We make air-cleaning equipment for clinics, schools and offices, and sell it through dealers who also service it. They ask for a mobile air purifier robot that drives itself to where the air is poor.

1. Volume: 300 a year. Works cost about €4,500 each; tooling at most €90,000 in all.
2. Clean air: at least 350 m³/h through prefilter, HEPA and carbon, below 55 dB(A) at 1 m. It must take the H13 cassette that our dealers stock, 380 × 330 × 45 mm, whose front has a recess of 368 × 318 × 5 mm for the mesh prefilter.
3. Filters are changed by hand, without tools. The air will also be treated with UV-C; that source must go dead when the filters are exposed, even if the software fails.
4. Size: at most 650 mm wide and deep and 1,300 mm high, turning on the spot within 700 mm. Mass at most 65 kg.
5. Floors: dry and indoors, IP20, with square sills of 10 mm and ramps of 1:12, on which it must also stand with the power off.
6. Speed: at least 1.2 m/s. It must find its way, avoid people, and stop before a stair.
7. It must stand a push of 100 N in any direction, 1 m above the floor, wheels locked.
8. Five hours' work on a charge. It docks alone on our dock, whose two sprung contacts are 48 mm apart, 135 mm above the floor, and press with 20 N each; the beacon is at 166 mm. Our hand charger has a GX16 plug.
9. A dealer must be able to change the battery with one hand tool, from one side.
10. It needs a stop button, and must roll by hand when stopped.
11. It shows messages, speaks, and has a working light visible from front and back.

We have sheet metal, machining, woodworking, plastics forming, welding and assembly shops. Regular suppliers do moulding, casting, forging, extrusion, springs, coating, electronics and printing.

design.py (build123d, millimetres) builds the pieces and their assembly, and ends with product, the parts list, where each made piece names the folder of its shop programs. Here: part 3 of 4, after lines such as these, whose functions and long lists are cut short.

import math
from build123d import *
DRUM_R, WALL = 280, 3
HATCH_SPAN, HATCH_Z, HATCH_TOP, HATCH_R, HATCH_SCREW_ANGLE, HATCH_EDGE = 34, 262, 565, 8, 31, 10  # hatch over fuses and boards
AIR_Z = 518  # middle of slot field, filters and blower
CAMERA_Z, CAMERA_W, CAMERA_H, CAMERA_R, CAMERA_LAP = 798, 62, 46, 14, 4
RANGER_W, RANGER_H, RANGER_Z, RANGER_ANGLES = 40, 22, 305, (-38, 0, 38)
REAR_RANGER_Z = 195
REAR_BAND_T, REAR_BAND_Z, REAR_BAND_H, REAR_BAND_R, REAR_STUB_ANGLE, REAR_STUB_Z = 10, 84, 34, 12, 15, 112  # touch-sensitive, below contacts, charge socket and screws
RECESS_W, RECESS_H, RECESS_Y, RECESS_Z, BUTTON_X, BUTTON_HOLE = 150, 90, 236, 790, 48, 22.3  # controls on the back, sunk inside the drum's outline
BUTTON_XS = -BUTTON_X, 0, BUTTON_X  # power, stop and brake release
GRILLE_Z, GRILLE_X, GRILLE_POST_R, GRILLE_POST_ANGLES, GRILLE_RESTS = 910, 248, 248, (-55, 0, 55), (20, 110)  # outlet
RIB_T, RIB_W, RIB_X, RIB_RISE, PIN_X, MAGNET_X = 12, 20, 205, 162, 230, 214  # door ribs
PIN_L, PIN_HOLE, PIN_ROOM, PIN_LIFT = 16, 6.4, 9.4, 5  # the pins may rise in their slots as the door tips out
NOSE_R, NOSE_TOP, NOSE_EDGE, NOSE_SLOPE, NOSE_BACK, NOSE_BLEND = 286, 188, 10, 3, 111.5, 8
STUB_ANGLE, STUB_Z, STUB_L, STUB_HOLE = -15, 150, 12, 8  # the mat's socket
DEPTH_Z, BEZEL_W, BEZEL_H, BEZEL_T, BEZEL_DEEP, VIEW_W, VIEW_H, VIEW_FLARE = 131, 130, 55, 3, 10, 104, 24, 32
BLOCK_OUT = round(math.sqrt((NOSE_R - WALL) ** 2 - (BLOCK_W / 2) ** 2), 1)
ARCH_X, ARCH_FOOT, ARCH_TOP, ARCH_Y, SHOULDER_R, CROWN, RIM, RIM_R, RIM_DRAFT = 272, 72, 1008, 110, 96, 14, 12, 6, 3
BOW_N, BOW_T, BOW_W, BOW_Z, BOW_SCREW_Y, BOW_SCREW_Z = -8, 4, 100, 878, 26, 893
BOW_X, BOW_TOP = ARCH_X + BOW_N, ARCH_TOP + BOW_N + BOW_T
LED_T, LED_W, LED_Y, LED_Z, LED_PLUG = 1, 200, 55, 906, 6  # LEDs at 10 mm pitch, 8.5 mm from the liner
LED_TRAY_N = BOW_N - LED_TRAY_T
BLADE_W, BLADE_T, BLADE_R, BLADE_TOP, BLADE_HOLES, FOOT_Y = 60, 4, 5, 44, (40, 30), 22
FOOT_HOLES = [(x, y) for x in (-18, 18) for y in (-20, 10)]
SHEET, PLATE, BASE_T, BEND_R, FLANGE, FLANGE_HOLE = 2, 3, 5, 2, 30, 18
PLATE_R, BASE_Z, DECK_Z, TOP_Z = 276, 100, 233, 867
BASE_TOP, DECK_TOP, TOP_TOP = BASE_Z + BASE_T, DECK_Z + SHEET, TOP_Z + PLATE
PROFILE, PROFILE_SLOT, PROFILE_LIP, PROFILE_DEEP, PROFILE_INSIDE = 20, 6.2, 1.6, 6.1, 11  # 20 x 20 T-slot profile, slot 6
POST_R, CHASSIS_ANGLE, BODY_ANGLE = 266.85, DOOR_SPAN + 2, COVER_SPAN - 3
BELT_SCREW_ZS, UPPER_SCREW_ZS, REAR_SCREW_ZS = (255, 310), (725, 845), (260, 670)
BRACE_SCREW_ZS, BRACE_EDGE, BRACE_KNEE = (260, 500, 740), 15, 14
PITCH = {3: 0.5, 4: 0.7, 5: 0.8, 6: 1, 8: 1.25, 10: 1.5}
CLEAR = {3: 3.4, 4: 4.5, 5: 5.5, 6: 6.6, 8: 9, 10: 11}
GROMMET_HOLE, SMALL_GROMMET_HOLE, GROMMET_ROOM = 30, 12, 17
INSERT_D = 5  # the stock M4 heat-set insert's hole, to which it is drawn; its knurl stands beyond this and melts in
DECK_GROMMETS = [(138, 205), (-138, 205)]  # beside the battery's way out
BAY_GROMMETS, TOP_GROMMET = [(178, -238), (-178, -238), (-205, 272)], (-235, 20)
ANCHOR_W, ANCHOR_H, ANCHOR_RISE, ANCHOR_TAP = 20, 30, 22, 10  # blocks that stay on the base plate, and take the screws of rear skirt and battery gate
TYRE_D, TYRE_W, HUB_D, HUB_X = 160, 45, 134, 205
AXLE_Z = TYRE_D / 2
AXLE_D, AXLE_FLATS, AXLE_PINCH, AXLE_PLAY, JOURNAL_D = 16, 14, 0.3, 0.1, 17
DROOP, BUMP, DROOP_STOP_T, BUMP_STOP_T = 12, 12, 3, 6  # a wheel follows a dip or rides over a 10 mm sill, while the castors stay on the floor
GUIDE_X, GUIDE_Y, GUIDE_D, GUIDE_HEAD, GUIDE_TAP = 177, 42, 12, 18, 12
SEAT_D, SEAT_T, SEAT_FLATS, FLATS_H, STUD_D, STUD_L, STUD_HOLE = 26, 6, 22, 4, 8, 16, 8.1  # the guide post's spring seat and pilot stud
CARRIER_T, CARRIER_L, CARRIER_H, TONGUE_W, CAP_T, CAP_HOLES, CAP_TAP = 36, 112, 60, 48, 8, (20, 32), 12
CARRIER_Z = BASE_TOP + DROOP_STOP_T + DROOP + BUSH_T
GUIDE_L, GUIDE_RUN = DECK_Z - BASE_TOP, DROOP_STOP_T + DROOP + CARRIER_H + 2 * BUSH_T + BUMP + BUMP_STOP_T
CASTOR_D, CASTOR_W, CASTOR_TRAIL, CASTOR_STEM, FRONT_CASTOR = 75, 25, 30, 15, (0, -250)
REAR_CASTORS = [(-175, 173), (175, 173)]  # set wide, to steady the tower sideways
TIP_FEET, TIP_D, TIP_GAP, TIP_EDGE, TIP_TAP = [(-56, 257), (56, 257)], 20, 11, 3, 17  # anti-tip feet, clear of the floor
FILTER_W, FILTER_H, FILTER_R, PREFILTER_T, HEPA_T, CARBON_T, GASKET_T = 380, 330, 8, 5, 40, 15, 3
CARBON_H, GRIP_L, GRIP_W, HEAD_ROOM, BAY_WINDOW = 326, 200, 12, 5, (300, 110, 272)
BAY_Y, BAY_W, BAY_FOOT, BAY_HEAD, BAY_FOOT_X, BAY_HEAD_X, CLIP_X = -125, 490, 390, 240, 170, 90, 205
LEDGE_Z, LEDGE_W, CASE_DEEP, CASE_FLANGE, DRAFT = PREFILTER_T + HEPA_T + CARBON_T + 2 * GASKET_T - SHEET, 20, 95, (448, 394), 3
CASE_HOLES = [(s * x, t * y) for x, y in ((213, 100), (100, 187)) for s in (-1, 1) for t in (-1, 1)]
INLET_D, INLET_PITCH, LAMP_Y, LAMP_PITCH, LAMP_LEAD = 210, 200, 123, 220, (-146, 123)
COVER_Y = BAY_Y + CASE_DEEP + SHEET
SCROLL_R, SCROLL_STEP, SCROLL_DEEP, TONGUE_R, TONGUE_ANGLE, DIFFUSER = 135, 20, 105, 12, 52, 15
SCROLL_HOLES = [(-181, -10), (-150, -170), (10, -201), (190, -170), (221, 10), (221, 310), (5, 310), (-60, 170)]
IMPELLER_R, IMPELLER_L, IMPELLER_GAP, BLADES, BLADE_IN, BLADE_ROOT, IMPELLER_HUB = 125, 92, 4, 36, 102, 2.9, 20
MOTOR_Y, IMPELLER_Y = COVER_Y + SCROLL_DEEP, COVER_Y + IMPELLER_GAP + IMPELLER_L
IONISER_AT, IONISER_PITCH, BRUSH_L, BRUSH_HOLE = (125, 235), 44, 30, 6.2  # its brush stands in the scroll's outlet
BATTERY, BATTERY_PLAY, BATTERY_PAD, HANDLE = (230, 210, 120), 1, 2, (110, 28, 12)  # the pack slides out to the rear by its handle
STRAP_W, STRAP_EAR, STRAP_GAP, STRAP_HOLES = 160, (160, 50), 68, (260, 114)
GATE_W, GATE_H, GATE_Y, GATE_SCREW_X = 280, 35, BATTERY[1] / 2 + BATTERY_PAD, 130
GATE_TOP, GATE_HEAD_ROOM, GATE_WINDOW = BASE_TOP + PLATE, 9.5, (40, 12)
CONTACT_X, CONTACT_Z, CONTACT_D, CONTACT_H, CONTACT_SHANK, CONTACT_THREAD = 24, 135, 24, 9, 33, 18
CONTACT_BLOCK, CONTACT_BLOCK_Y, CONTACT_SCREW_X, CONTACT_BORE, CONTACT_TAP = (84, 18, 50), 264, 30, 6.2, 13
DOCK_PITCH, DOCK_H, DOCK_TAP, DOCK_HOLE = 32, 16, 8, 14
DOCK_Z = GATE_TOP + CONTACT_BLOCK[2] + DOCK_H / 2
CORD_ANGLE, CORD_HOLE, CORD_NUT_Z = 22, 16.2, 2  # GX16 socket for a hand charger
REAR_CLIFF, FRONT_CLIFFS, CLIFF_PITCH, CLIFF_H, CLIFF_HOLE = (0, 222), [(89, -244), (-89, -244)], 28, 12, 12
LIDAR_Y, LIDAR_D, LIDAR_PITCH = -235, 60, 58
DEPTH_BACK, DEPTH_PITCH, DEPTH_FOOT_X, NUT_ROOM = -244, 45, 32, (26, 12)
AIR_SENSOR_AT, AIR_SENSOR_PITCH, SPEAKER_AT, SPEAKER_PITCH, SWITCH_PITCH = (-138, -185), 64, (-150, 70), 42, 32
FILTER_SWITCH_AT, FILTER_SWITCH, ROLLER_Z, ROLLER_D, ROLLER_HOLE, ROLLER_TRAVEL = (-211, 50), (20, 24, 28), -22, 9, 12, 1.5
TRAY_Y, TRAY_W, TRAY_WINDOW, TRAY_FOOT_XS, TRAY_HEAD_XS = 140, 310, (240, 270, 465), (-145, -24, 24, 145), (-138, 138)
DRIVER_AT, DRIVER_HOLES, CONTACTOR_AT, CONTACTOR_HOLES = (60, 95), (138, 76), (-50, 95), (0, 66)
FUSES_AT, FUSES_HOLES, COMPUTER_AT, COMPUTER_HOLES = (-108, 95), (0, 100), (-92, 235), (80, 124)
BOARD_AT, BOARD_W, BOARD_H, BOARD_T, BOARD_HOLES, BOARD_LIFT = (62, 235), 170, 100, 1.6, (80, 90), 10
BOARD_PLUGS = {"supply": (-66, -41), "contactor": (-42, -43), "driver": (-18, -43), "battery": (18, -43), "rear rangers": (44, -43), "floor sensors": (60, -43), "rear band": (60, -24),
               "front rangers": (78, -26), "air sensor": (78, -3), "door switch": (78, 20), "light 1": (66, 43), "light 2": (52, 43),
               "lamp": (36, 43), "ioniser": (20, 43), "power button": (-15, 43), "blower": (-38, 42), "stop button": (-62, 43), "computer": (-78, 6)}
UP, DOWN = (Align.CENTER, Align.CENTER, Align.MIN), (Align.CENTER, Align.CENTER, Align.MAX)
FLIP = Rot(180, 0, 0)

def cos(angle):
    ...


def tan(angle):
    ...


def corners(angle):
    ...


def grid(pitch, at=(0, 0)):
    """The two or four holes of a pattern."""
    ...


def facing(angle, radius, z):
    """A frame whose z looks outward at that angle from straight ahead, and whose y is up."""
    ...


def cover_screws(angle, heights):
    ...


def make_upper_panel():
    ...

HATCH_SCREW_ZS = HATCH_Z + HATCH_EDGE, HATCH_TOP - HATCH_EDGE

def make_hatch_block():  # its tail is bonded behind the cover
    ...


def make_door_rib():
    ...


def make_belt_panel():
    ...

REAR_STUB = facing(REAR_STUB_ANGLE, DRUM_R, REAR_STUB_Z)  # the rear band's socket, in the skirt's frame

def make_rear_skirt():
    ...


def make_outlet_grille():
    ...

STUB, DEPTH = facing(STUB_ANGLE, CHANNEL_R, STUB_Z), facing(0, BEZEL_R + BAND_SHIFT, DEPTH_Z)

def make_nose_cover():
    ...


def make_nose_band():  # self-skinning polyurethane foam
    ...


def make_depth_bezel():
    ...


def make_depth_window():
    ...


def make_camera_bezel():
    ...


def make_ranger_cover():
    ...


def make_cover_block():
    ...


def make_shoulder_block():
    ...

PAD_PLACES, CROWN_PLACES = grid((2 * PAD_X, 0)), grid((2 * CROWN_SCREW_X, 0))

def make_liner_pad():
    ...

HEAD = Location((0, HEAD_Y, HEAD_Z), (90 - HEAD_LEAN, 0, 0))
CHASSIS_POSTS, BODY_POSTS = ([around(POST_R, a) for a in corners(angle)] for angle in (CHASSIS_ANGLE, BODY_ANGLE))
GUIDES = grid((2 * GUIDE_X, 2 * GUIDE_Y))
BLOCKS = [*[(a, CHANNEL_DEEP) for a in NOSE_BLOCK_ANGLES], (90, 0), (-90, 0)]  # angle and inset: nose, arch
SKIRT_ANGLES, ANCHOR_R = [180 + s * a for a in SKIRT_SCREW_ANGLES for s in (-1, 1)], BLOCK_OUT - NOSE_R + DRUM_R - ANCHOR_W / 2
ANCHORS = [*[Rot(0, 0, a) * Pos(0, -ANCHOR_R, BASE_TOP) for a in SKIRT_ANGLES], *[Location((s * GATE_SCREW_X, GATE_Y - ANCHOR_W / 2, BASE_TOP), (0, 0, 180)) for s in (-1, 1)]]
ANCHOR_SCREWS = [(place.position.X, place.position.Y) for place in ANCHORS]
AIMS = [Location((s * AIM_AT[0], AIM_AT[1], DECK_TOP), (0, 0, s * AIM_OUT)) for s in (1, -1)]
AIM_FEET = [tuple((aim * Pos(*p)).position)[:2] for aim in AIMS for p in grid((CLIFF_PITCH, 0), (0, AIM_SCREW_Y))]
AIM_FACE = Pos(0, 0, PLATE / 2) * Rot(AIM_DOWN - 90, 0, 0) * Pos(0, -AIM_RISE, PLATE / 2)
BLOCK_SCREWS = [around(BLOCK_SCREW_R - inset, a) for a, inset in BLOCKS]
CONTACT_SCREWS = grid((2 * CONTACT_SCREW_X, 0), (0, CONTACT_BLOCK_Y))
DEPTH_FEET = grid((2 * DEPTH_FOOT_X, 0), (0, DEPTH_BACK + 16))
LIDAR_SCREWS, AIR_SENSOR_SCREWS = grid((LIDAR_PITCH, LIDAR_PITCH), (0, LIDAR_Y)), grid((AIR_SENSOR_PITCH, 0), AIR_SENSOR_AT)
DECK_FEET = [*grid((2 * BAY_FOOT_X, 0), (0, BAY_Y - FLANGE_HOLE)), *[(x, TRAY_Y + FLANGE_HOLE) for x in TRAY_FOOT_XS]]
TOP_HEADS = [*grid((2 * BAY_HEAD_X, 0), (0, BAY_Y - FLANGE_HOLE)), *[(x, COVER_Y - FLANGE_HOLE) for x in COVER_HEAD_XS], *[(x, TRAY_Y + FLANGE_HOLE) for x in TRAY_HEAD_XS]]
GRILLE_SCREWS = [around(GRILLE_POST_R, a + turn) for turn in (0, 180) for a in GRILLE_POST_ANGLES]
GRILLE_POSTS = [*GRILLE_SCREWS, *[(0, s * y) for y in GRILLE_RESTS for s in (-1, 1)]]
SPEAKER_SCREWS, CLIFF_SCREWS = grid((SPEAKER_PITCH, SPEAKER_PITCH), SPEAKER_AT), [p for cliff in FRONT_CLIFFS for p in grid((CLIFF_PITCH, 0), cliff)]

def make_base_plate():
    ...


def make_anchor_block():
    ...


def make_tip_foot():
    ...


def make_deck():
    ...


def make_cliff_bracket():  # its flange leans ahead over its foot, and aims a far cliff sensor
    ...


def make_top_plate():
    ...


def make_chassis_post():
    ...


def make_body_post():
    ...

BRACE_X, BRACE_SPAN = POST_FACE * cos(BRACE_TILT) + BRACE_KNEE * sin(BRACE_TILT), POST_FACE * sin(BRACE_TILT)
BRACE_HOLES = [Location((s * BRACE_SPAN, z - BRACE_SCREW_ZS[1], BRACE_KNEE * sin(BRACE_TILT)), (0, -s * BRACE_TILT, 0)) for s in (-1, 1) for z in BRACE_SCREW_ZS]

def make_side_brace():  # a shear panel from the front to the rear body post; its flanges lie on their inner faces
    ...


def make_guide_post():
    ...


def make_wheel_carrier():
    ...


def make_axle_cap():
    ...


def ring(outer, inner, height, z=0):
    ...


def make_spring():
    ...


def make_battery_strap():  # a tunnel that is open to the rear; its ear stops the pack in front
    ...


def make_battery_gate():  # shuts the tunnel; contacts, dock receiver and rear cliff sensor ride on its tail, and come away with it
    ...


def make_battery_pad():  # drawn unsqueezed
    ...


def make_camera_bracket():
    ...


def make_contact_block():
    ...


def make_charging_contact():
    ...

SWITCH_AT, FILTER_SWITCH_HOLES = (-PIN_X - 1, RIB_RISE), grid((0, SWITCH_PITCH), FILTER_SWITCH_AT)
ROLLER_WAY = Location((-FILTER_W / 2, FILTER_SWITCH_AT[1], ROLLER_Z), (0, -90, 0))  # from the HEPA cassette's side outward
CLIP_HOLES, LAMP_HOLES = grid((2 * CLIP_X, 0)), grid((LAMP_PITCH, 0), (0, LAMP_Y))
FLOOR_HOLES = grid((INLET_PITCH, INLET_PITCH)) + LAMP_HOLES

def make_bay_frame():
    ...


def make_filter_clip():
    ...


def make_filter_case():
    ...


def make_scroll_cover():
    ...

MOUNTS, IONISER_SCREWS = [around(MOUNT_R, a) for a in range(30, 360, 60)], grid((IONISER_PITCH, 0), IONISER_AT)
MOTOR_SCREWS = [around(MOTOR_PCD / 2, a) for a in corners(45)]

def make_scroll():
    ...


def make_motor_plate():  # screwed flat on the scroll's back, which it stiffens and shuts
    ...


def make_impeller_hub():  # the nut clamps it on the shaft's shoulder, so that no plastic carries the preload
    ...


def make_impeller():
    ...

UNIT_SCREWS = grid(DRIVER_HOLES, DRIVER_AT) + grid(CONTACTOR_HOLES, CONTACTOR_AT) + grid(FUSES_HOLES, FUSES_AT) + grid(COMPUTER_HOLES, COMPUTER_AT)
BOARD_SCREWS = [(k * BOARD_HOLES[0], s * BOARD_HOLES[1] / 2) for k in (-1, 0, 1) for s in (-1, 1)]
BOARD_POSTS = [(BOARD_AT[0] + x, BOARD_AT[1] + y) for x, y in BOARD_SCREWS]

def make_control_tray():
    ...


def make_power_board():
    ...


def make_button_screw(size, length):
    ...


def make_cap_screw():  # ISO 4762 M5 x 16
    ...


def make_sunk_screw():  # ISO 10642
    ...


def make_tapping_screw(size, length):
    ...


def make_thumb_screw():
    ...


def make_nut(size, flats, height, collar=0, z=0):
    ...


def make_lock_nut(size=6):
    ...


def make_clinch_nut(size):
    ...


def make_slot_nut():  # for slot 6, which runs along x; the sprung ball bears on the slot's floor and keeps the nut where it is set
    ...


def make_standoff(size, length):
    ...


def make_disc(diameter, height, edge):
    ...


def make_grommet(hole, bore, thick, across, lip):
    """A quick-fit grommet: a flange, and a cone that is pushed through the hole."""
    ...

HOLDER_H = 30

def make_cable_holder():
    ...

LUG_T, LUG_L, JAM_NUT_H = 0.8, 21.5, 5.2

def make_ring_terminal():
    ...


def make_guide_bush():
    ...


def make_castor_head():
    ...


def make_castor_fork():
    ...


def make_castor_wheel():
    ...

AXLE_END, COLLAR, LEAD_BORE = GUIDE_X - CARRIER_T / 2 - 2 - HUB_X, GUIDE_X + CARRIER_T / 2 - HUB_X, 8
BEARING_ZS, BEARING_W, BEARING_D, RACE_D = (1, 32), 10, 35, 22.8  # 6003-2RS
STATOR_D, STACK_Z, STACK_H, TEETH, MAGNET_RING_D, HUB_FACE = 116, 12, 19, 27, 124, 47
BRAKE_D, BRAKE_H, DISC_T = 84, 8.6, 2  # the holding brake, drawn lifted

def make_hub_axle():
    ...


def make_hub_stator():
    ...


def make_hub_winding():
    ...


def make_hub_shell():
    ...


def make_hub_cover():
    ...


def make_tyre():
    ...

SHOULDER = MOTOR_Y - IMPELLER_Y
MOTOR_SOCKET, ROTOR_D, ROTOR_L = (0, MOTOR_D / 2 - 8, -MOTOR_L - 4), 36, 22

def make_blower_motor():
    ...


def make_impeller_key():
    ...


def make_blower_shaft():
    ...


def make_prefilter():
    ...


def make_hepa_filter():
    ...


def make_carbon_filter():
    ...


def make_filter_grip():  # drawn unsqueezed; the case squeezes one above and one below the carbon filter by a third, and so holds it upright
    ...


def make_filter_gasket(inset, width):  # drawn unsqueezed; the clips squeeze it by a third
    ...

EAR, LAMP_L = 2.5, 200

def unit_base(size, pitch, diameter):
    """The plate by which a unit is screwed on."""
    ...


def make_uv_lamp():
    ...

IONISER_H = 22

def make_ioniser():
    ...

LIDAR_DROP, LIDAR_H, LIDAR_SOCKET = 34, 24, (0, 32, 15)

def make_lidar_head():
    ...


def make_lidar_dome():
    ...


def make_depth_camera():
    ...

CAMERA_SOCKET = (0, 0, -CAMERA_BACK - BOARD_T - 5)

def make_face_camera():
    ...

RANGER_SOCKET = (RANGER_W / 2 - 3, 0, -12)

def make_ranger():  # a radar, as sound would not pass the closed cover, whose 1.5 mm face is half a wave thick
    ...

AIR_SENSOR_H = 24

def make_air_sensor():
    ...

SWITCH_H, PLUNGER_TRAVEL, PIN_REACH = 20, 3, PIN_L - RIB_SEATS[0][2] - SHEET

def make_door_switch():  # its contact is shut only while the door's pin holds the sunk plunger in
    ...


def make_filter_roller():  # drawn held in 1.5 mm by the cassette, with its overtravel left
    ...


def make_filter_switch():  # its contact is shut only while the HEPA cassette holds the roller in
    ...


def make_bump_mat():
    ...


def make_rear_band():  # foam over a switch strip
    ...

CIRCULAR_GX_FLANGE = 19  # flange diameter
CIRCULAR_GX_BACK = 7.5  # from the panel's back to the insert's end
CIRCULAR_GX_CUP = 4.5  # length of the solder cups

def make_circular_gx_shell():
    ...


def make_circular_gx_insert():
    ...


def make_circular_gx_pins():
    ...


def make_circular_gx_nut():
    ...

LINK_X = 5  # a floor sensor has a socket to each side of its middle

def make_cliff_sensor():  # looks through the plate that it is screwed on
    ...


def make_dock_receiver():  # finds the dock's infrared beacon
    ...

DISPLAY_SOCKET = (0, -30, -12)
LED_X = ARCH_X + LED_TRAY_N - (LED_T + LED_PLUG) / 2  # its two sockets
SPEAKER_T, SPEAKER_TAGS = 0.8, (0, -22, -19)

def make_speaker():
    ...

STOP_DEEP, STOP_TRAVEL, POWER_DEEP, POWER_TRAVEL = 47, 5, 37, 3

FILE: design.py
def make_stop_body():
    with BuildPart() as body:
        Cylinder(29.5 / 2, 11, align=UP)
        fillet(body.edges().sort_by(Axis.Z)[-1], 1.2)
        Cylinder(22 / 2, 13, align=DOWN)
        with Locations((0, 0, 11)):
            Cylinder(18.3 / 2, 2 * STOP_TRAVEL + 2, mode=Mode.SUBTRACT)
    return body.part


def make_stop_head():
    with BuildPart() as head:
        with Locations((0, 0, 20)):
            Cylinder(40 / 2, 19, align=UP)
        fillet(head.edges().sort_by(Axis.Z)[-1], 9.5)
        with Locations((0, 0, 10)):
            Cylinder(18 / 2, 12, align=UP)
    return head.part


def make_stop_contacts():
    with BuildPart() as contacts:
        with Locations((0, 0, -13)):
            Box(29.5, 29.5, 6, align=DOWN)
        with Locations((0, 0, -STOP_DEEP)), GridLocations(10, 0, 2, 1):
            Box(9.7, 38, STOP_DEEP - 19, align=UP)
    return contacts.part


def make_power_body():
    with BuildPart() as body:
        Cylinder(25 / 2, 2.2, align=UP)
        chamfer(body.edges().sort_by(Axis.Z)[-1], 0.8)
        Cylinder(22 / 2, 16, align=DOWN)
        Cylinder(20 / 2, 30, align=DOWN)
        with GridLocations(5.5, 0, 3, 1):
            Box(0.5, 2.8, POWER_DEEP, align=DOWN)
        with Locations((0, 0, -0.3 - POWER_TRAVEL)):
            Cylinder(17.2 / 2, 9, align=UP, mode=Mode.SUBTRACT)
    return body.part


BATTERY_SOCKETS = {"power": (98, 180), "charge": (72, 150), "cord": (-60, 150), "data": (-93, 180), "reserve": (-93, 160)}  # x, z on its rear face
SOCKET_H = 6


def make_battery():
    with BuildPart() as battery:
        Box(*BATTERY, align=UP)
        fillet(battery.edges(), 4)
        with Locations(*[(x, BATTERY[1] / 2, z - BASE_TOP) for x, z in BATTERY_SOCKETS.values()]):
            Box(18, 2 * SOCKET_H, 12)
        with BuildSketch(Plane.XY.offset(0.7 * BATTERY[2])):
            with Locations((0, BATTERY[1] / 2)):
                RectangleRounded(HANDLE[0], 2 * HANDLE[1], 12)
                RectangleRounded(HANDLE[0] - 12, 2 * HANDLE[1] - 12, 6, mode=Mode.SUBTRACT)
        extrude(amount=HANDLE[2])
    return battery.part


# The units on the tray: where, size of the case, and each socket's place on the tray
UNITS = {"driver": (DRIVER_AT, (126, 97, 31), {"right": (20, 70), "left": (104, 70), "power": (15, 120), "bus": (60, 128), "release": (112, 128)}),
         "contactor": (CONTACTOR_AT, (45, 54, 50), {"in": (-56, 78), "out": (-56, 112), "coil": (-36, 95)}),
         "fuses": (FUSES_AT, (55, 88, 30), {"battery": (-98, 62), "motors": (-118, 90), "board": (-108, 125), "ground": (-122, 62)}),
         "computer": (COMPUTER_AT, (100, 110, 40), {"power": (-55, 241), "depth": (-130, 195), "lidar": (-130, 215), "display": (-130, 270),
                                                    "camera": (-78, 278), "speaker": (-55, 278)})}


def cased_unit(name, base, pitch, fins=None):
    """A case on its plate, with its sockets and a field of cooling fins (count, length, x, y)."""
    at, size, sockets = UNITS[name]
    plate = unit_base(base, pitch, CLEAR[4])
    with BuildPart() as unit:
        Box(*size, align=UP)
        fillet(unit.edges().filter_by(Axis.Z), 3)
        add(plate)
        with Locations(*[(x - at[0], y - at[1], size[2]) for x, y in sockets.values()]):
            Box(14, 11, SOCKET_H, align=UP)
        if fins:
            with Locations((*fins[2:], size[2])), GridLocations(7, 0, fins[0], 1):
                Box(2, fins[1], SOCKET_H, align=UP)
    return unit.part


def make_wheel_driver():
    return cased_unit("driver", (150, 97), DRIVER_HOLES, (9, 64, 2, -10))


def make_contactor():
    return cased_unit("contactor", (45, 76), CONTACTOR_HOLES)


def make_fuse_block():
    return cased_unit("fuses", (55, 112), FUSES_HOLES)


def make_computer():
    return cased_unit("computer", (100, 136), COMPUTER_HOLES, (8, 80, 0, -8))


# ---------------------------------------------------------------- places

REAR = Rot(0, 0, 180)
TRAY = facing(180, TRAY_Y, DECK_TOP)
BAY, COVER, MOTOR = (facing(0, -y, AIR_Z) for y in (BAY_Y, COVER_Y, MOTOR_Y))
BOARD = TRAY * Pos(*BOARD_AT, SHEET + BOARD_LIFT)
HUBS = [facing(angle, HUB_X, AXLE_Z) for angle in (90, -90)]
CASTORS = [Location((x, y, BASE_Z), (0, 0, 90)) for x, y in (FRONT_CASTOR, *REAR_CASTORS)]
RANGERS = [facing(turn + a, DRUM_R, z) for turn, z in ((0, RANGER_Z), (180, REAR_RANGER_Z)) for a in RANGER_ANGLES]
CAMERA, DEPTH_CAMERA = facing(0, DRUM_R, CAMERA_Z), facing(0, -DEPTH_BACK, DEPTH_Z)
POWER, STOP, RELEASE = (facing(180, RECESS_Y, RECESS_Z) * Pos(x, 0) for x in BUTTON_XS)
CLIFFS, FAR_CLIFFS = [Pos(*REAR_CLIFF, GATE_TOP), *[Pos(*p, BASE_TOP) for p in FRONT_CLIFFS]], [aim * AIM_FACE for aim in AIMS]
CORD_SEAT = math.sqrt((DRUM_R - WALL) ** 2 - (CIRCULAR_GX_FLANGE / 2) ** 2)
CORD_DEEP = CIRCULAR_GX_BACK + CIRCULAR_GX_CUP
CORD = facing(180 + CORD_ANGLE, CORD_SEAT, CONTACT_Z)
SKIRT_SCREWS = [facing(a, DRUM_R, BASE_TOP + ANCHOR_RISE) for a in SKIRT_ANGLES]
GATE = facing(180, GATE_Y, BASE_TOP + ANCHOR_RISE)
CONTACTS = [facing(180, CONTACT_BLOCK_Y + CONTACT_BLOCK[1] / 2, CONTACT_Z) * Pos(x, 0) for x in (-CONTACT_X, CONTACT_X)]
LUGS = [place * Pos(0, 0, -CONTACT_BLOCK[1] - JAM_NUT_H) * Rot(0, 180, 0) for place in CONTACTS]  # each between two nuts
HATCH_SCREWS = [REAR * place for place in cover_screws(HATCH_SCREW_ANGLE, HATCH_SCREW_ZS)]
HATCH_BLOCKS = [place * Pos(0, 0, BLOCK_OUT - NOSE_R) * Rot(0, 0, 180 * (k % 2)) for k, place in enumerate(HATCH_SCREWS)]
LEAD_X, HOLDER_Y = HUB_X + AXLE_END - 26, 125
SHOULDERS = [facing(angle, BOW_X + BOW_T, BOW_SCREW_Z) for angle in (90, -90)]
SWITCH, FILTER_SENSE = (BAY * Pos(*p, z) * Rot(0, 180, 0) for p, z in ((SWITCH_AT, 0), (FILTER_SWITCH_AT, -WALL)))
LAMP = BAY * Pos(0, LAMP_Y, WALL - CASE_DEEP)
LIDAR, SPEAKER = Pos(0, LIDAR_Y, DECK_TOP), Pos(*SPEAKER_AT, TOP_TOP)
IONISER, DOCK = COVER * Pos(*IONISER_AT, -SCROLL_DEEP - WALL), Pos(0, CONTACT_BLOCK_Y, GATE_TOP + CONTACT_BLOCK[2])
BRACES = [facing(angle, BRACE_X, BRACE_SCREW_ZS[1]) * Rot(0, 180, 0) for angle in (90, -90)]
BRACE_SEATS = [place * hole for place in BRACES for hole in BRACE_HOLES]
CARRIERS = [Pos(x, 0, AXLE_Z) for x in (GUIDE_X, -GUIDE_X)]
SIDE_GUIDES = sorted(GUIDES, key=lambda p: -p[0])
# Each cover's screws: the turn of the cover and the screws' heights
COVER_FIXINGS = [(0, BELT_SCREW_ZS), (0, UPPER_SCREW_ZS), (180, REAR_SCREW_ZS), (180, UPPER_SCREW_ZS)]
COVER_SCREWS = [Rot(0, 0, turn) * place for turn, heights in COVER_FIXINGS for place in cover_screws(BODY_ANGLE, heights)]
POST_FACES = [place * Pos(0, 0, POST_R + PROFILE / 2 - DRUM_R) for place in COVER_SCREWS] + BRACE_SEATS
SLOT_NUTS = [place * Pos(0, 0, -PROFILE_LIP) * Rot(0, 0, 90) for place in POST_FACES]


def on(place, points, z=0, flip=False):
    """Places at these points of a frame, z above it."""
    return [place * Pos(x, y, z) * (FLIP if flip else Pos()) for x, y in points]


def above(points, z):
    return on(Pos(), points, z)


def below(points, z):
    return on(Pos(), points, z, True)

# Clinch nuts: the sheet, the thread, and their places on the face away from the screw's head
CLINCHES = [
    ("Battery strap-1", 4, above(grid(STRAP_HOLES), BASE_TOP + SHEET)),
    ("Deck-1", 4, below(DECK_FEET, DECK_Z)),
    ("Deck-1", 3, below(LIDAR_SCREWS + AIR_SENSOR_SCREWS + AIM_FEET, DECK_Z)),
    ("Bay frame-1", 4, on(BAY, CASE_HOLES, SHEET)),
    ("Bay frame-1", 4, on(BAY, CLIP_HOLES, 0, True)),
    ("Bay frame-1", 4, below(TOP_HEADS[:2], TOP_Z - SHEET)),
    ("Bay frame-1", 3, on(BAY, grid((0, SWITCH_PITCH), SWITCH_AT) + FILTER_SWITCH_HOLES, SHEET)),
    ("Scroll cover-1", 4, on(COVER, SCROLL_HOLES, SHEET)),
    ("Scroll cover-1", 4, on(COVER, FLOOR_HOLES, 0, True)),
    ("Scroll cover-1", 4, below(TOP_HEADS[2:4], TOP_Z - SHEET)),
    ("Motor plate-1", 4, on(MOTOR, MOUNTS, PLATE)),
    ("Control tray-1", 4, on(TRAY, UNIT_SCREWS, 0, True)),
    ("Control tray-1", 4, below(TOP_HEADS[4:], TOP_Z - SHEET)),
    ("Control tray-1", 3, on(TRAY, BOARD_POSTS, 0, True)),
    ("Top plate-1", 4, below(GRILLE_POSTS, TOP_Z)),
    *[("Top plate-1", 4, on(place, grid((2 * BOW_SCREW_Y, 0)), -BOW_T - PLATE, True)) for place in SHOULDERS],
    ("Top plate-1", 3, below(SPEAKER_SCREWS, TOP_Z)),
]
CLINCH_NAMES = {4: "Clinch nut", 3: "Small clinch nut"}


def clinch_places(size, rows=None):
    return [place for _, thread_size, places in CLINCHES[:rows] if thread_size == size for place in places]


# ---------------------------------------------------------------- harness


POLES = "red", "black"
# Where each lead passes the deck: its grommet, and its place in the bore
PASSES = {"right": (0, -7, -2), "power": (0, 5, 5), "depth": (0, 8, -4), "left": (1, 7, -2), "data": (1, 0, -8.5), "rear rangers": (1, -7, -5), "floor sensors": (1, -4, 3),
          "reserve": (1, 4, 8), "rear band": (1, -1, 9)}


def at(place, *point):
    return (place * Pos(*point)).position


def tray(*point):
    return at(TRAY, *point)


def plug(name, rise):
    """A socket of the power board, and the point above it where its lead bends."""
    x, y = (a + b for a, b in zip(BOARD_PLUGS[name], BOARD_AT))
    return [tray(x, y, SHEET + BOARD_LIFT + BOARD_T), tray(x, y, rise)]


def socket(unit, name, rise):
    """The point where a lead bends toward a unit's socket, and that socket."""
    _, size, sockets = UNITS[unit]
    return [tray(*sockets[name], rise), tray(*sockets[name], SHEET + size[2] + SOCKET_H)]


def battery_socket(name, shift=0):
    x, z = BATTERY_SOCKETS[name]
    return Vector(x + shift, BATTERY[1] / 2 + SOCKET_H, z)


def passing(name, *heights):
    """Points of a lead's upright run through the deck."""
    grommet_number, dx, dy = PASSES[name]
    x, y = DECK_GROMMETS[grommet_number]
    return [Vector(x + dx, y + dy, z) for z in heights]


def run(diameter, points, body="frame", wide=None):
    """Straight runs through the points, with bends of three and a half diameters or those in wide."""
    points = [Vector(p) for p in points]
    ways = [(b - a).normalized() for a, b in zip(points, points[1:])]
    marks = [(points[0], ways[0])]
    for k, (before, after) in enumerate(zip(ways, ways[1:]), 1):
        radius, half = (wide or {}).get(k, 3.5 * diameter), before.get_angle(after) / 2
        inward = (after - before).normalized() * radius * (1 / cos(half) - 1)
        marks += [(points[k] - before * radius * tan(half), before), (points[k] + inward, (before + after).normalized()), (points[k] + after * radius * tan(half), after)]
    return [[body, [round(v, 2) for v in point], [round(v, 4) for v in way]] for point, way in [*marks, (points[-1], ways[-1])]]


def lead(diameter, colour, *points, wide=None):
    return {"d": diameter, "finish": f"{colour} plastic", "through": run(diameter, points, wide=wide)}


def twin(colours, *points):
    """Two 1.6 mm wires side by side."""
    points, wires = [Vector(p) for p in points], []
    for side, colour in zip((Vector(1, 1, 1), Vector(-1, -1, -1)), colours):
        shifted = [p + side for p in points]
        for end, before in ((0, 1), (-1, -2)):
            way = (points[end] - points[before]).normalized()
            shifted[end] -= way * side.dot(way)
        wires.append(lead(1.6, colour, *shifted))
    return wires


def motor_lead(side, name):
    """Out of the axle, up beside the carrier, and in a slack bow to its holder under the deck."""
    x, z, (rise, end) = side * LEAD_X, DECK_Z - HOLDER_H, socket("driver", name, 75)
    moving = run(7, [(side * (HUB_X + AXLE_END), 0, AXLE_Z), (x, 0, AXLE_Z), (x, 0, CARRIER_Z)], f"{name} carrier")
    return {"d": 7, "finish": "black rubber", "through": moving + run(7, [(x, HOLDER_Y - 25, z), *passing(name, z, 260), rise, end])}


def ranger_end(number, side, reach=0):
    return at(RANGERS[number], side * (RANGER_SOCKET[0] + reach), *RANGER_SOCKET[1:])


def light_lead(name, side):
    (start, rise), x, y = plug(name, 40), -LED_X, TOP_GROMMET[1] + 1.2 * side
    z, grommet_x = 820 - 6 * side, TOP_GROMMET[0] - 1.2 * side
    return twin(POLES, start, rise, (rise.X, rise.Y, z), (-190, 165, z), (grommet_x, y, z), (grommet_x, y, 888), (x, side * LED_Y, 888), (x, side * LED_Y, LED_Z))


def stop_lead(side):
    """To one of the stop button's two contacts."""
    end = at(STOP, 5 * side, -14, -STOP_DEEP)
    return twin(("yellow", "yellow"), *[p + Vector(-2.5 * side, 0, 0) for p in plug("stop button", 45)], (end.X, 172, end.Z), end)


def charge_lead(lug, colour, shift):
    start, end = at(lug, 0, LUG_L, 2.45), battery_socket("charge", shift)
    return lead(3.5, colour, start, (start.X, start.Y, 176), (end.X, 150, end.Z), end)


def link(place, side, reach=0):
    """A point over one of a cliff sensor's two sockets."""
    return at(place, side * LINK_X, 0, CLIFF_H + reach)


def floor_leads():
    """From the board to the bump mat, and in a chain to the three cliff sensors and the dock receiver; one plug frees the battery gate."""
    def down(shift, z):
        return [p + Vector(shift, 0, 0) for p in (*plug("floor sensors", 60), *passing("floor sensors", 385, z))]

    (rear, right, left), dock_y, dock_z, lane, z = CLIFFS, CONTACT_BLOCK_Y - 8, DOCK_Z - 3, GUIDE_X - 31, BASE_TOP + CLIFF_H + 16
    mat = [*down(-3, STUB_Z), (-lane, -110, STUB_Z), at(STUB, 0, 0, -STUB_L - 30), at(STUB, 0, 0, -STUB_L)]
    bus = [[*down(3, z), (-lane, 150, z), (-lane, -150, z), link(left, -1, 16), link(left, -1)],
           [link(left, 1), link(left, 1, 23), (-60, -205, 140), (60, -205, 140), link(right, -1, 23), link(right, -1)],
           [link(right, 1), link(right, 1, 16), (lane, -150, z), (lane, 170, z), link(rear, 1, 16), link(rear, 1)],
           [link(rear, -1), link(rear, -1, dock_z - GATE_TOP - CLIFF_H), (-LINK_X, dock_y, dock_z)]]
    return [*twin(("blue", "brown"), *mat), *[lead(4, "grey", *points) for points in bus]]


def release_leads():
    """From the pack's reserve outlet to the release button, and from there to the wheel driver."""
    feed, back = (at(RELEASE, x, 0, -POWER_DEEP) for x in (5.5, -5.5))
    rise, end = socket("driver", "release", 95)
    return [lead(4, "orange", battery_socket("reserve"), battery_socket("reserve") + Vector(0, 30, 0), *passing("reserve", 160, 375), (-128, 232, 405), (-128, 232, 560),
                 (feed.X, 178, 720), (feed.X, 178, feed.Z), feed),
            lead(4, "orange", back, (back.X, 178, back.Z), (back.X, 178, 715), (rise.X, rise.Y, 560), rise, end)]


def harness():
    lamp_x, lamp_z, outer_x = LAMP_LEAD[0], AIR_Z + LAMP_Y, BOW_X + 9
    lamp_end, switch_end, camera_end, lidar_end = at(LAMP, -LAMP_L / 2, 0, 13), at(SWITCH, 0, 0, SWITCH_H), at(CAMERA, *CAMERA_SOCKET), at(LIDAR, *LIDAR_SOCKET)
    motor_end, power_end, speaker_end = at(MOTOR, *MOTOR_SOCKET), at(POWER, 0, 0, -POWER_DEEP), at(SPEAKER, *SPEAKER_TAGS)
    neck, ioniser_end = at(HEAD, 0, -77, DISPLAY_SOCKET[2]), at(IONISER, 0, 0, -IONISER_H)
    (far_right, far_left), sense_end = FAR_CLIFFS, at(FILTER_SENSE, 0, 0, FILTER_SWITCH[2])
    return [
        lead(8, "red", battery_socket("power"), (98, 145, 180), *passing("power", 180, 262), *socket("fuses", "battery", 84)),
        lead(7, "red", *socket("fuses", "motors", 88)[::-1], *socket("contactor", "in", 88)),
        lead(7, "red", *socket("contactor", "out", 88)[::-1], *socket("driver", "power", 88)),
        lead(5, "red", *plug("supply", 68), *socket("fuses", "board", 68)),
        charge_lead(LUGS[0], "red", 4),
        charge_lead(LUGS[1], "black", -4),
        lead(5, "black", at(CORD, 0, 0, -CORD_DEEP), at(CORD, 0, 0, -CORD_DEEP - 30), battery_socket("cord") + Vector(0, 40, 0), battery_socket("cord")),
        *release_leads(),
        motor_lead(1, "right"),
        motor_lead(-1, "left"),
        lead(3, "black", *socket("fuses", "ground", 52)[::-1], tray(TRAY_FOOT_XS[0], 30, 52), tray(TRAY_FOOT_XS[0], 30, FLANGE_HOLE), tray(TRAY_FOOT_XS[0], 2 * SHEET, FLANGE_HOLE)),
        *twin(POLES, *plug("contactor", 77), *socket("contactor", "coil", 77)),
        lead(3, "grey", *plug("driver", 56), *socket("driver", "bus", 56)),
        lead(4, "grey", *plug("battery", 70), tray(93, 110, 70), *passing("data", 300, 180), (-93, 150, 180), battery_socket("data")),
        lead(4, "black", *plug("computer", 64), *socket("computer", "power", 64)),
        lead(5, "black", *plug("blower", 36), tray(24, 365, 36), (0, motor_end.Y, 600), motor_end),
        *stop_lead(1),
        *stop_lead(-1),
        *twin(("grey", "grey"), *plug("power button", 45), (0, 185, 700), (power_end.X, 180, 750), (power_end.X, 180, power_end.Z), power_end),
        *light_lead("light 1", 1),
        *light_lead("light 2", -1),
        lead(4, "black", *plug("lamp", 30), (-98, 170, lamp_z), (-98, 115, lamp_z), (lamp_x, 100, lamp_z), (lamp_x, lamp_end.Y, lamp_z), lamp_end),
        *twin(POLES, *plug("ioniser", 30), (-82, 170, ioniser_end.Z), (-82, 122, ioniser_end.Z), (ioniser_end.X, 122, ioniser_end.Z), ioniser_end),
        lead(3, "grey", *plug("door switch", 30), tray(168, 255, 30), (-168, 170, switch_end.Z), (switch_end.X, 100, switch_end.Z), switch_end),
        lead(3, "grey", at(SWITCH, 0, -8, SWITCH_H), at(SWITCH, 0, -8, SWITCH_H + 30), sense_end + Vector(0, 20, 0), sense_end),
        lead(3, "grey", *plug("air sensor", 45), tray(173, 232, 45), (-173, 185, 276), (-173, -155, 276), (*AIR_SENSOR_AT, 276), (*AIR_SENSOR_AT, DECK_TOP + AIR_SENSOR_H)),
        lead(3, "grey", *plug("front rangers", 35), tray(183, 209, 35), (-183, 175, 284), (-183, -150, 284), ranger_end(0, -1, 25), ranger_end(0, -1)),
        lead(3, "grey", *plug("rear rangers", 81), *passing("rear rangers", 340, 170), (-180, 160, 170), ranger_end(5, 1, 25), ranger_end(5, 1)),
        *[lead(3, "grey", ranger_end(k, 1), ranger_end(k, 1, 15), ranger_end(k + 1, -1, 15), ranger_end(k + 1, -1)) for k in (0, 1, 3, 4)],
        lead(3, "grey", ranger_end(2, 1), ranger_end(2, 1, 25), (150, -150, 305), link(far_right, 1, 20), link(far_right, 1)),
        lead(3, "grey", link(far_right, -1), link(far_right, -1, 18), link(far_left, 1, 18), link(far_left, 1)),
        *floor_leads(),
        *twin(("blue", "brown"), *plug("rear band", 74), *passing("rear band", 400, REAR_STUB_Z), at(REAR * REAR_STUB, 0, 0, -STUB_L - 20), at(REAR * REAR_STUB, 0, 0, -STUB_L)),
        lead(4, "black", lidar_end, (0, -178, lidar_end.Z), (35, -190, 285), (178, -170, 280), (178, 150, 280), tray(-165, 95, 64), tray(-165, 215, 64), *socket("computer", "lidar", 64)),
        lead(4, "blue", DEPTH_CAMERA.position, (0, -170, DEPTH_Z), (123, -160, 175), (123, 100, 175), *passing("depth", 175, 385), *socket("computer", "depth", 64)),
        lead(4, "black", camera_end, (0, -225, CAMERA_Z), (-205, -160, 790), (-205, 115, 790), (78, 120, 790), (78, 205, 790), *socket("computer", "camera", 65)),
        *twin(POLES, speaker_end, (speaker_end.X, speaker_end.Y, 805), (-110, 128, 805), (60, 128, 805), (60, 200, 680), *socket("computer", "speaker", 60)),
        lead(6, "black", *socket("computer", "display", 74)[::-1], tray(-130, 340, 74), (228, 110, 690), (228, 20, 770), (outer_x, 20, 830), (outer_x, 20, ARCH_TOP + 2),
             (150, 20, ARCH_TOP + 2), (95, -60, ARCH_TOP + 1), (60, neck.Y, neck.Z), neck, at(HEAD, *DISPLAY_SOCKET), wide={6: SHOULDER_R + 2}),
    ]


def copies(name, last=1, first=1):
    return [f"{name}-{k}" for k in range(first, last + 1)]


def put(way, travel, *names):
    """A step of the assembly: copies, or lists of them, that come from that way."""
    return {"put": [n for name in names for n in ([name] if isinstance(name, str) else name)], "from": [round(v, 4) for v in way], "travel": travel}


def group(name, first, *steps):
    return {"group": name, "steps": [{"put": first}, *steps]}


def clinch_copies(row):
    _, size, places = CLINCHES[row]
    before = len(clinch_places(size, row))
    return copies(CLINCH_NAMES[size], before + len(places), before + 1)


def clinching(sheet):
    """The steps that set a sheet's clinch nuts."""
    return [put(outward(places[0]), 8, clinch_copies(row)) for row, (name, _, places) in enumerate(CLINCHES) if name == sheet]


def thread(male, size, start, end, pitch=None):
    return {"male": male, "d": size, "pitch": pitch or PITCH[size], "from": list(start), "to": list(end)}


def outward(place):
    return place.z_axis.direction


# Button head screws by their job: thread and length. Those of running gear, posts, blower motor and head bracket are set with thread-locking fluid.
SCREWS = {"Guide screw": (6, 12), "Chassis screw": (5, 16), "Post screw": (5, 12), "Brace screw": (4, 6), "Strap screw": (4, 10), "Block screw": (4, 12),
          "Anchor screw": (4, 12), "Gate screw": (4, 10), "Skirt screw": (4, 10), "Cliff bracket screw": (3, 8), "Far sensor screw": (3, 6), "Filter switch screw": (3, 10),
          "Contact block screw": (4, 12), "Bracket screw": (4, 8), "Camera screw": (3, 6), "Foot screw": (4, 6), "Sensor screw": (3, 6), "Floor sensor screw": (3, 8),
          "Case screw": (4, 8), "Lamp screw": (4, 10), "Scroll screw": (4, 8), "Motor screw": (4, 8),
          "Mount screw": (4, 8), "Unit screw": (4, 8), "Board screw": (3, 6), "Top screw": (4, 8), "Speaker screw": (3, 6), "Ioniser screw": (3, 8),
          "Cover screw": (4, 8), "Hatch screw": (4, 8), "Bow screw": (4, 10), "Pad screw": (4, 10), "Shoulder screw": (4, 12), "Crown screw": (4, 8),
          "Grille screw": (4, 8), "Head screw": (4, 8)}
PATCHED = ("Scroll screw", "Mount screw", "Head screw")  # these bear on ABS, which the fluid cracks: they are locked dry
WHITE, GLOSS, BLACK, DARK = "#f2f4f7 plastic", "#f2f4f7 paint", "black plastic", "#26282b paint"
HUB_MOTOR = "brushless hub motor 24 V 200 W, 4.7 N m rated, 12 N m peak, 180 rpm, tyre 160 x 45, with Hall sensors, encoder and spring-applied holding brake"
BLOWER_MOTOR = "brushless blower motor 24 V 80 W, 0.45 N m, 1400 rpm, with driver and speed signal"
CASTOR = "swivel castor, stem or bolt hole 75 x 25, M10 x 15, 60 kg"
DOOR_SWITCH = "plunger door switch, 1 NO, 24 V 1 A"
LASER = "time-of-flight lidar 5 V 2 W, 20 m, 270 degrees"
STOP_BUTTON = "emergency stop button 22 mm, 40 mm head, twist release, 2 NC"
POWER_BUTTON = "panel push button 22 mm, latching, flush, 5 A"
RELEASE_BUTTON = "panel push button 22 mm, momentary, flush, 2 NO, 5 A"
ROLLER_SWITCH = "roller plunger switch, 1 NO, 24 V 1 A"
CORD_SOCKET = "GX aviation connector, 16 mm panel socket, 2 pins, 125 V, 7 A"

if __name__ == "__main__":
    screw = {name: make_button_screw(*size) for name, size in SCREWS.items()}
    carrier, cap, cap_screw, bush, guide, spring = make_wheel_carrier(), make_axle_cap(), make_cap_screw(), make_guide_bush(), make_guide_post(), make_spring()
    axle, stator, winding, encoder = make_hub_axle(), make_hub_stator(), make_hub_winding(), ring(76, 50, 1.6, STACK_Z - 1.6)
    hub, hub_cover, magnets, tyre = make_hub_shell(), make_hub_cover(), ring(MAGNET_RING_D, STATOR_D + 1.2, STACK_H, STACK_Z), make_tyre()
    inner_ring, outer_ring = ring(RACE_D, JOURNAL_D, BEARING_W), ring(BEARING_D, RACE_D + 0.1, BEARING_W)
    brake, brake_disc = ring(BRAKE_D, 50, BRAKE_H, STACK_Z + STACK_H), ring(BRAKE_D, 56, DISC_T, BEARING_ZS[1] + BEARING_W - DISC_T)
    bump_stop, droop_stop = (ring(GUIDE_HEAD, GUIDE_D - 0.2, thick) for thick in (BUMP_STOP_T, DROOP_STOP_T))
    guide_nut, tip_foot, tip_screw, brace, anchor = make_lock_nut(STUD_D), make_tip_foot(), make_sunk_screw(), make_side_brace(), make_anchor_block()
    cliff_sensor, cliff_bracket, button, button_cap, button_nut = make_cliff_sensor(), make_cliff_bracket(), make_power_body(), make_disc(17, 2.8, 0.2), make_nut(22, 25, 3, z=-5)
    castor_head, castor_fork, castor_wheel, castor_nut = make_castor_head(), make_castor_fork(), make_castor_wheel(), make_nut(10, 15, 10, 21.8)
    chassis_post, body_post, slot_nut, insert = make_chassis_post(), make_body_post(), make_slot_nut(), ring(INSERT_D, 4, 6, -6)
    contact, lug, contact_nut, grommet = make_charging_contact(), make_ring_terminal(), make_lock_nut(), make_grommet(GROMMET_HOLE, 24, SHEET, 37, 2.2)
    grip, clip, thumb_screw = make_filter_grip(), make_filter_clip(), make_thumb_screw()
    board_post, grille_post, crown_post = make_standoff(3, BOARD_LIFT), make_standoff(4, GRILLE_Z - TOP_TOP), make_standoff(4, 15)
    block, shoulder_block, pad, grille = make_cover_block(), make_shoulder_block(), make_liner_pad(), make_outlet_grille()
    ranger_cover, ranger, rib, pin, magnet = make_ranger_cover(), make_ranger(), make_door_rib(), make_disc(6, PIN_L, 0.6), make_disc(8, 3, 0.2)
    lens_screw, bezel_screw = make_tapping_screw(2.2, 6.5), make_tapping_screw(2.9, 9.5)
    ribs = [Pos(0, 0, AIR_Z + s * RIB_RISE) for s in (-1, 1)]
    blocks = [Rot(0, 0, a) * Pos(0, inset, BASE_TOP) for a, inset in BLOCKS]
    clinch_nut, small_clinch_nut, jam_nut, holder, hatch_block = make_clinch_nut(4), make_clinch_nut(3), make_nut(6, 10, JAM_NUT_H), make_cable_holder(), make_hatch_block()
    pads = above(PAD_PLACES, ARCH_TOP + LED_TRAY_N)

    assembly = Compound(children=[
        Pos(0, 0, BASE_Z) * make_base_plate(),  # Base plate-1
        *[place * clinch_nut for place in clinch_places(4)],  # Clinch nut
        *[place * small_clinch_nut for place in clinch_places(3)],  # Small clinch nut
        *[place * castor_head for place in CASTORS],  # Castor head
        *[place * castor_fork for place in CASTORS],  # Castor fork
        *[place * castor_wheel for place in CASTORS],  # Castor wheel
        *[place * Pos(0, 0, BASE_T) * castor_nut for place in CASTORS],  # Castor nut
        *[place * tip_foot for place in above(TIP_FEET, BASE_Z)],  # Anti-tip foot
        *[place * tip_screw for place in above(TIP_FEET, BASE_TOP)],  # Anti-tip screw
        *[place * anchor for place in ANCHORS],  # Anchor block
        *[place * screw["Anchor screw"] for place in below(ANCHOR_SCREWS, BASE_Z)],  # Anchor screw
        *[place * carrier for place in CARRIERS],  # Wheel carrier
        *[place * Pos(0, 0, -AXLE_FLATS / 2 - CAP_T) * cap for place in CARRIERS],  # Axle cap
        *[p * cap_screw for place in CARRIERS for p in on(place, grid(CAP_HOLES), -AXLE_FLATS / 2 - CAP_T, True)],  # Cap screw
        *[place * bush for place in above(SIDE_GUIDES, CARRIER_Z + CARRIER_H)],  # Upper bush
        *[place * bush for place in below(SIDE_GUIDES, CARRIER_Z)],  # Lower bush
        *[place * guide for place in above(SIDE_GUIDES, BASE_TOP)],  # Guide post
        *[place * bump_stop for place in below(SIDE_GUIDES, BASE_TOP + GUIDE_RUN)],  # Bump stop
        *[place * droop_stop for place in above(SIDE_GUIDES, BASE_TOP)],  # Droop stop
        *[place * spring for place in above(SIDE_GUIDES, CARRIER_Z + CARRIER_H)],  # Spring
        *[place * guide_nut for place in below(SIDE_GUIDES, BASE_Z)],  # Guide nut
        *[place * screw["Guide screw"] for place in above(SIDE_GUIDES, DECK_TOP)],  # Guide screw
        *[place * axle for place in HUBS],  # Hub axle
        *[place * stator for place in HUBS],  # Hub stator
        *[place * winding for place in HUBS],  # Hub winding
        *[place * encoder for place in HUBS],  # Hub encoder
        *[place * brake for place in HUBS],  # Hub brake
        *[place * brake_disc for place in HUBS],  # Hub brake disc
        *[place * Pos(0, 0, z) * inner_ring for place in HUBS for z in BEARING_ZS],  # Hub bearing inner ring
        *[place * Pos(0, 0, z) * outer_ring for place in HUBS for z in BEARING_ZS],  # Hub bearing outer ring
        *[place * magnets for place in HUBS],  # Hub rotor
        *[place * hub for place in HUBS],  # Hub shell
        *[place * hub_cover for place in HUBS],  # Hub cover
        *[place * tyre for place in HUBS],  # Tyre
        Pos(0, 0, BASE_TOP) * make_battery(),  # Battery-1
        Pos(0, 0, BASE_TOP) * make_battery_strap(),  # Battery strap-1
        *[place * screw["Strap screw"] for place in below(grid(STRAP_HOLES), BASE_Z)],  # Strap screw
        Pos(0, 0, BASE_TOP) * make_battery_gate(),  # Battery gate-1
        GATE * FLIP * make_battery_pad(),  # Battery pad-1
        *[place * screw["Gate screw"] for place in on(GATE, grid((2 * GATE_SCREW_X, 0)), PLATE)],  # Gate screw
        Pos(0, CONTACT_BLOCK_Y, GATE_TOP) * make_contact_block(),  # Contact block-1
        *[place * contact for place in CONTACTS],  # Charging contact
        *[place * Pos(0, 0, -JAM_NUT_H) * jam_nut for place in LUGS],  # Jam nut
        *[place * lug for place in LUGS],  # Ring terminal
        *[place * Pos(0, 0, LUG_T) * contact_nut for place in LUGS],  # Contact nut
        *[place * screw["Contact block screw"] for place in below(CONTACT_SCREWS, BASE_TOP)],  # Contact block screw
        DOCK * make_dock_receiver(),  # Dock receiver-1
        *[place * cliff_sensor for place in CLIFFS],  # Cliff sensor
        *[p * screw["Floor sensor screw"] for place, pitch in ((DOCK, DOCK_PITCH), *[(c, CLIFF_PITCH) for c in CLIFFS]) for p in on(place, grid((pitch, 0)), EAR)],  # Floor sensor screw
        *[place * cliff_bracket for place in AIMS],  # Cliff bracket
        *[place * screw["Cliff bracket screw"] for place in above(AIM_FEET, DECK_TOP + PLATE)],  # Cliff bracket screw
        *[place * cliff_sensor for place in FAR_CLIFFS],  # Far cliff sensor
        *[p * screw["Far sensor screw"] for place in FAR_CLIFFS for p in on(place, grid((CLIFF_PITCH, 0)), EAR)],  # Far sensor screw
        Pos(0, DEPTH_BACK, BASE_TOP) * make_camera_bracket(),  # Camera bracket-1
        DEPTH_CAMERA * make_depth_camera(),  # Depth camera-1
        *[place * screw["Camera screw"] for place in on(DEPTH_CAMERA, grid((DEPTH_PITCH, 0)), -SHEET, True)],  # Camera screw
        *[place * screw["Bracket screw"] for place in above(DEPTH_FEET, BASE_TOP + SHEET) + above(FOOT_HOLES, BOW_TOP + BLADE_T)],  # Bracket screw
        *[Rot(0, 0, a) * Pos(0, -POST_R, BASE_TOP) * chassis_post for a in corners(CHASSIS_ANGLE)],  # Chassis post
        Pos(0, 0, DECK_Z) * make_deck(),  # Deck-1
        *[place * holder for place in below(grid((2 * LEAD_X, 0), (0, HOLDER_Y)), DECK_Z)],  # Cable holder
        *[Rot(0, 0, a) * Pos(0, -POST_R, DECK_TOP) * body_post for a in corners(BODY_ANGLE)],  # Body post
        *[place * screw["Chassis screw"] for place in below(CHASSIS_POSTS, BASE_Z)],  # Chassis screw
        *[p * screw["Post screw"] for p in below(BODY_POSTS, DECK_Z) + above(CHASSIS_POSTS, DECK_TOP) + above(BODY_POSTS, TOP_TOP)],  # Post screw
        *[place * slot_nut for place in SLOT_NUTS],  # Slot nut
        *[place * brace for place in BRACES],  # Side brace
        *[place * Pos(0, 0, SHEET) * screw["Brace screw"] for place in BRACE_SEATS],  # Brace screw
        *[place * grommet for place in above(DECK_GROMMETS, DECK_TOP) + on(BAY, BAY_GROMMETS, SHEET)],  # Grommet
        LIDAR * make_lidar_head(),  # Lidar head-1
        LIDAR * make_lidar_dome(),  # Lidar dome-1
        Pos(*AIR_SENSOR_AT, DECK_TOP) * make_air_sensor(),  # Air sensor-1
        SWITCH * make_door_switch(),  # Door switch-1
        SWITCH * Pos(0, 0, PIN_REACH) * make_disc(5, 9, 0.5),  # Door switch plunger-1
        *[p * screw["Sensor screw"] for p in above(LIDAR_SCREWS + AIR_SENSOR_SCREWS, DECK_TOP + EAR) + on(SWITCH, grid((0, SWITCH_PITCH)), EAR)],  # Sensor screw
        BAY * make_bay_frame(),  # Bay frame-1
        BAY * make_filter_case(),  # Filter case-1
        *[p * screw["Case screw"] for p in on(BAY, CASE_HOLES, -WALL, True) + on(BAY, grid((INLET_PITCH, INLET_PITCH)), WALL - CASE_DEEP)],  # Case screw
        FILTER_SENSE * make_filter_switch(),  # Filter switch-1
        BAY * ROLLER_WAY * make_filter_roller(),  # Filter switch roller-1
        *[place * screw["Filter switch screw"] for place in on(FILTER_SENSE, grid((0, SWITCH_PITCH)), EAR)],  # Filter switch screw
        LAMP * make_uv_lamp(),  # UV lamp-1
        *[place * screw["Lamp screw"] for place in on(LAMP, grid((LAMP_PITCH, 0)), EAR)],  # Lamp screw
        COVER * make_scroll_cover(),  # Scroll cover-1
        COVER * Pos(*LAMP_LEAD, SHEET) * make_grommet(SMALL_GROMMET_HOLE, 4, SHEET, 16, 2),  # Lamp grommet-1
        COVER * make_scroll(),  # Scroll-1
        *[place * screw["Scroll screw"] for place in on(COVER, SCROLL_HOLES, -WALL, True)],  # Scroll screw
        MOTOR * make_motor_plate(),  # Motor plate-1
        MOTOR * make_blower_motor(),  # Blower motor-1
        MOTOR * make_blower_shaft(),  # Blower shaft-1
        *[place * screw["Motor screw"] for place in on(MOTOR, MOTOR_SCREWS, PLATE)],  # Motor screw

        *[place * screw["Mount screw"] for place in on(MOTOR, MOUNTS, -WALL, True)],  # Mount screw
        IONISER * make_ioniser(),  # Ioniser-1
        *[place * screw["Ioniser screw"] for place in on(IONISER, grid((IONISER_PITCH, 0)), WALL)],  # Ioniser screw
        MOTOR * make_impeller_key(),  # Impeller key-1
        MOTOR * Pos(0, 0, SHOULDER) * make_impeller_hub(),  # Impeller hub-1
        MOTOR * Pos(0, 0, SHOULDER) * make_impeller(),  # Impeller-1
        MOTOR * Pos(0, 0, SHOULDER + IMPELLER_HUB) * ring(12, 6.4, 1.6),  # Impeller washer-1
        MOTOR * Pos(0, 0, SHOULDER + IMPELLER_HUB + 1.6) * make_lock_nut(),  # Impeller nut-1
        BAY * Pos(0, 0, GASKET_T - LEDGE_Z) * make_filter_gasket(4, 10),  # Filter gasket-1
        BAY * Pos(0, 0, GASKET_T - LEDGE_Z) * make_carbon_filter(),  # Carbon filter-1
        *[BAY * Rot(0, 0, a) * Pos(0, CARBON_H / 2, GASKET_T - LEDGE_Z + CARBON_T / 2) * grip for a in (0, 180)],  # Filter grip
        BAY * Pos(0, 0, SHEET - PREFILTER_T - HEPA_T) * make_hepa_filter(),  # HEPA filter-1
        BAY * Pos(0, 0, SHEET - PREFILTER_T - HEPA_T) * make_filter_gasket(1, 8),  # HEPA gasket-1
        BAY * Pos(0, 0, SHEET - PREFILTER_T) * make_prefilter(),  # Prefilter-1
        *[BAY * Rot(0, 0, a) * Pos(CLIP_X, 0, SHEET) * clip for a in (0, 180)],  # Filter clip
        *[place * thumb_screw for place in on(BAY, CLIP_HOLES, SHEET + PLATE)],  # Thumb screw
        TRAY * make_control_tray(),  # Control tray-1
        *[place * screw["Foot screw"] for place in above(DECK_FEET, DECK_TOP + SHEET)],  # Foot screw
        TRAY * Pos(*DRIVER_AT, SHEET) * make_wheel_driver(),  # Wheel driver-1
        TRAY * Pos(*CONTACTOR_AT, SHEET) * make_contactor(),  # Contactor-1
        TRAY * Pos(*FUSES_AT, SHEET) * make_fuse_block(),  # Fuse block-1
        TRAY * Pos(*COMPUTER_AT, SHEET) * make_computer(),  # Computer-1
        *[place * screw["Unit screw"] for place in on(TRAY, UNIT_SCREWS, SHEET + EAR)],  # Unit screw
        *[place * board_post for place in on(TRAY, BOARD_POSTS, SHEET)],  # Board standoff
        BOARD * make_power_board(),  # Power board-1
        *[place * screw["Board screw"] for place in on(BOARD, BOARD_SCREWS, BOARD_T)],  # Board screw
        Pos(0, 0, TOP_Z) * make_top_plate(),  # Top plate-1
        *[place * screw["Top screw"] for place in above(TOP_HEADS, TOP_TOP)],  # Top screw
        Pos(*TOP_GROMMET, TOP_TOP) * make_grommet(SMALL_GROMMET_HOLE, 8, PLATE, 16, 2),  # Small grommet-1
        SPEAKER * make_speaker(),  # Speaker-1
        *[place * screw["Speaker screw"] for place in above(SPEAKER_SCREWS, TOP_TOP + SPEAKER_T)],  # Speaker screw
        *[place * grille_post for place in above(GRILLE_POSTS, TOP_TOP)],  # Grille standoff
        *[Rot(0, 0, a) * Pos(0, 0, GRILLE_Z) * grille for a in (0, 180)],  # Outlet grille
        *[place * screw["Grille screw"] for place in above(GRILLE_SCREWS, GRILLE_Z + PLATE)],  # Grille screw
        Pos() * make_nose_cover(),  # Nose cover-1
        Pos() * make_bump_mat(),  # Bump mat-1
        Pos() * make_nose_band(),  # Nose band-1
        DEPTH * make_depth_bezel(),  # Depth bezel-1
        DEPTH * Pos(0, 0, -BEZEL_DEEP) * make_depth_window(),  # Depth window-1
        *[place * block for place in blocks],  # Cover block
        *[place * insert for place in below(BLOCK_SCREWS, BASE_TOP)],  # Block insert
        *[place * screw["Block screw"] for place in below(BLOCK_SCREWS, BASE_Z)],  # Block screw
        REAR * make_rear_skirt(),  # Rear skirt-1
        REAR * make_rear_band(),  # Rear band-1
        *[place * screw["Skirt screw"] for place in SKIRT_SCREWS],  # Skirt screw
        CORD * make_circular_gx_shell(),  # Charge socket shell-1
        CORD * make_circular_gx_insert(),  # Charge socket insert-1
        CORD * make_circular_gx_pins(),  # Charge socket pins-1
        CORD * Pos(0, 0, DRUM_R - CORD_SEAT - CORD_NUT_Z) * make_circular_gx_nut(),  # Charge socket nut-1
        Pos() * make_belt_panel(),  # Belt panel-1
        *[place * ranger_cover for place in RANGERS],  # Ranger cover
        *[place * ranger for place in RANGERS],  # Ranger
        Pos() * make_upper_panel(),  # Upper panel-1
        CAMERA * make_camera_bezel(),  # Camera bezel-1
        CAMERA * make_face_camera(),  # Face camera-1
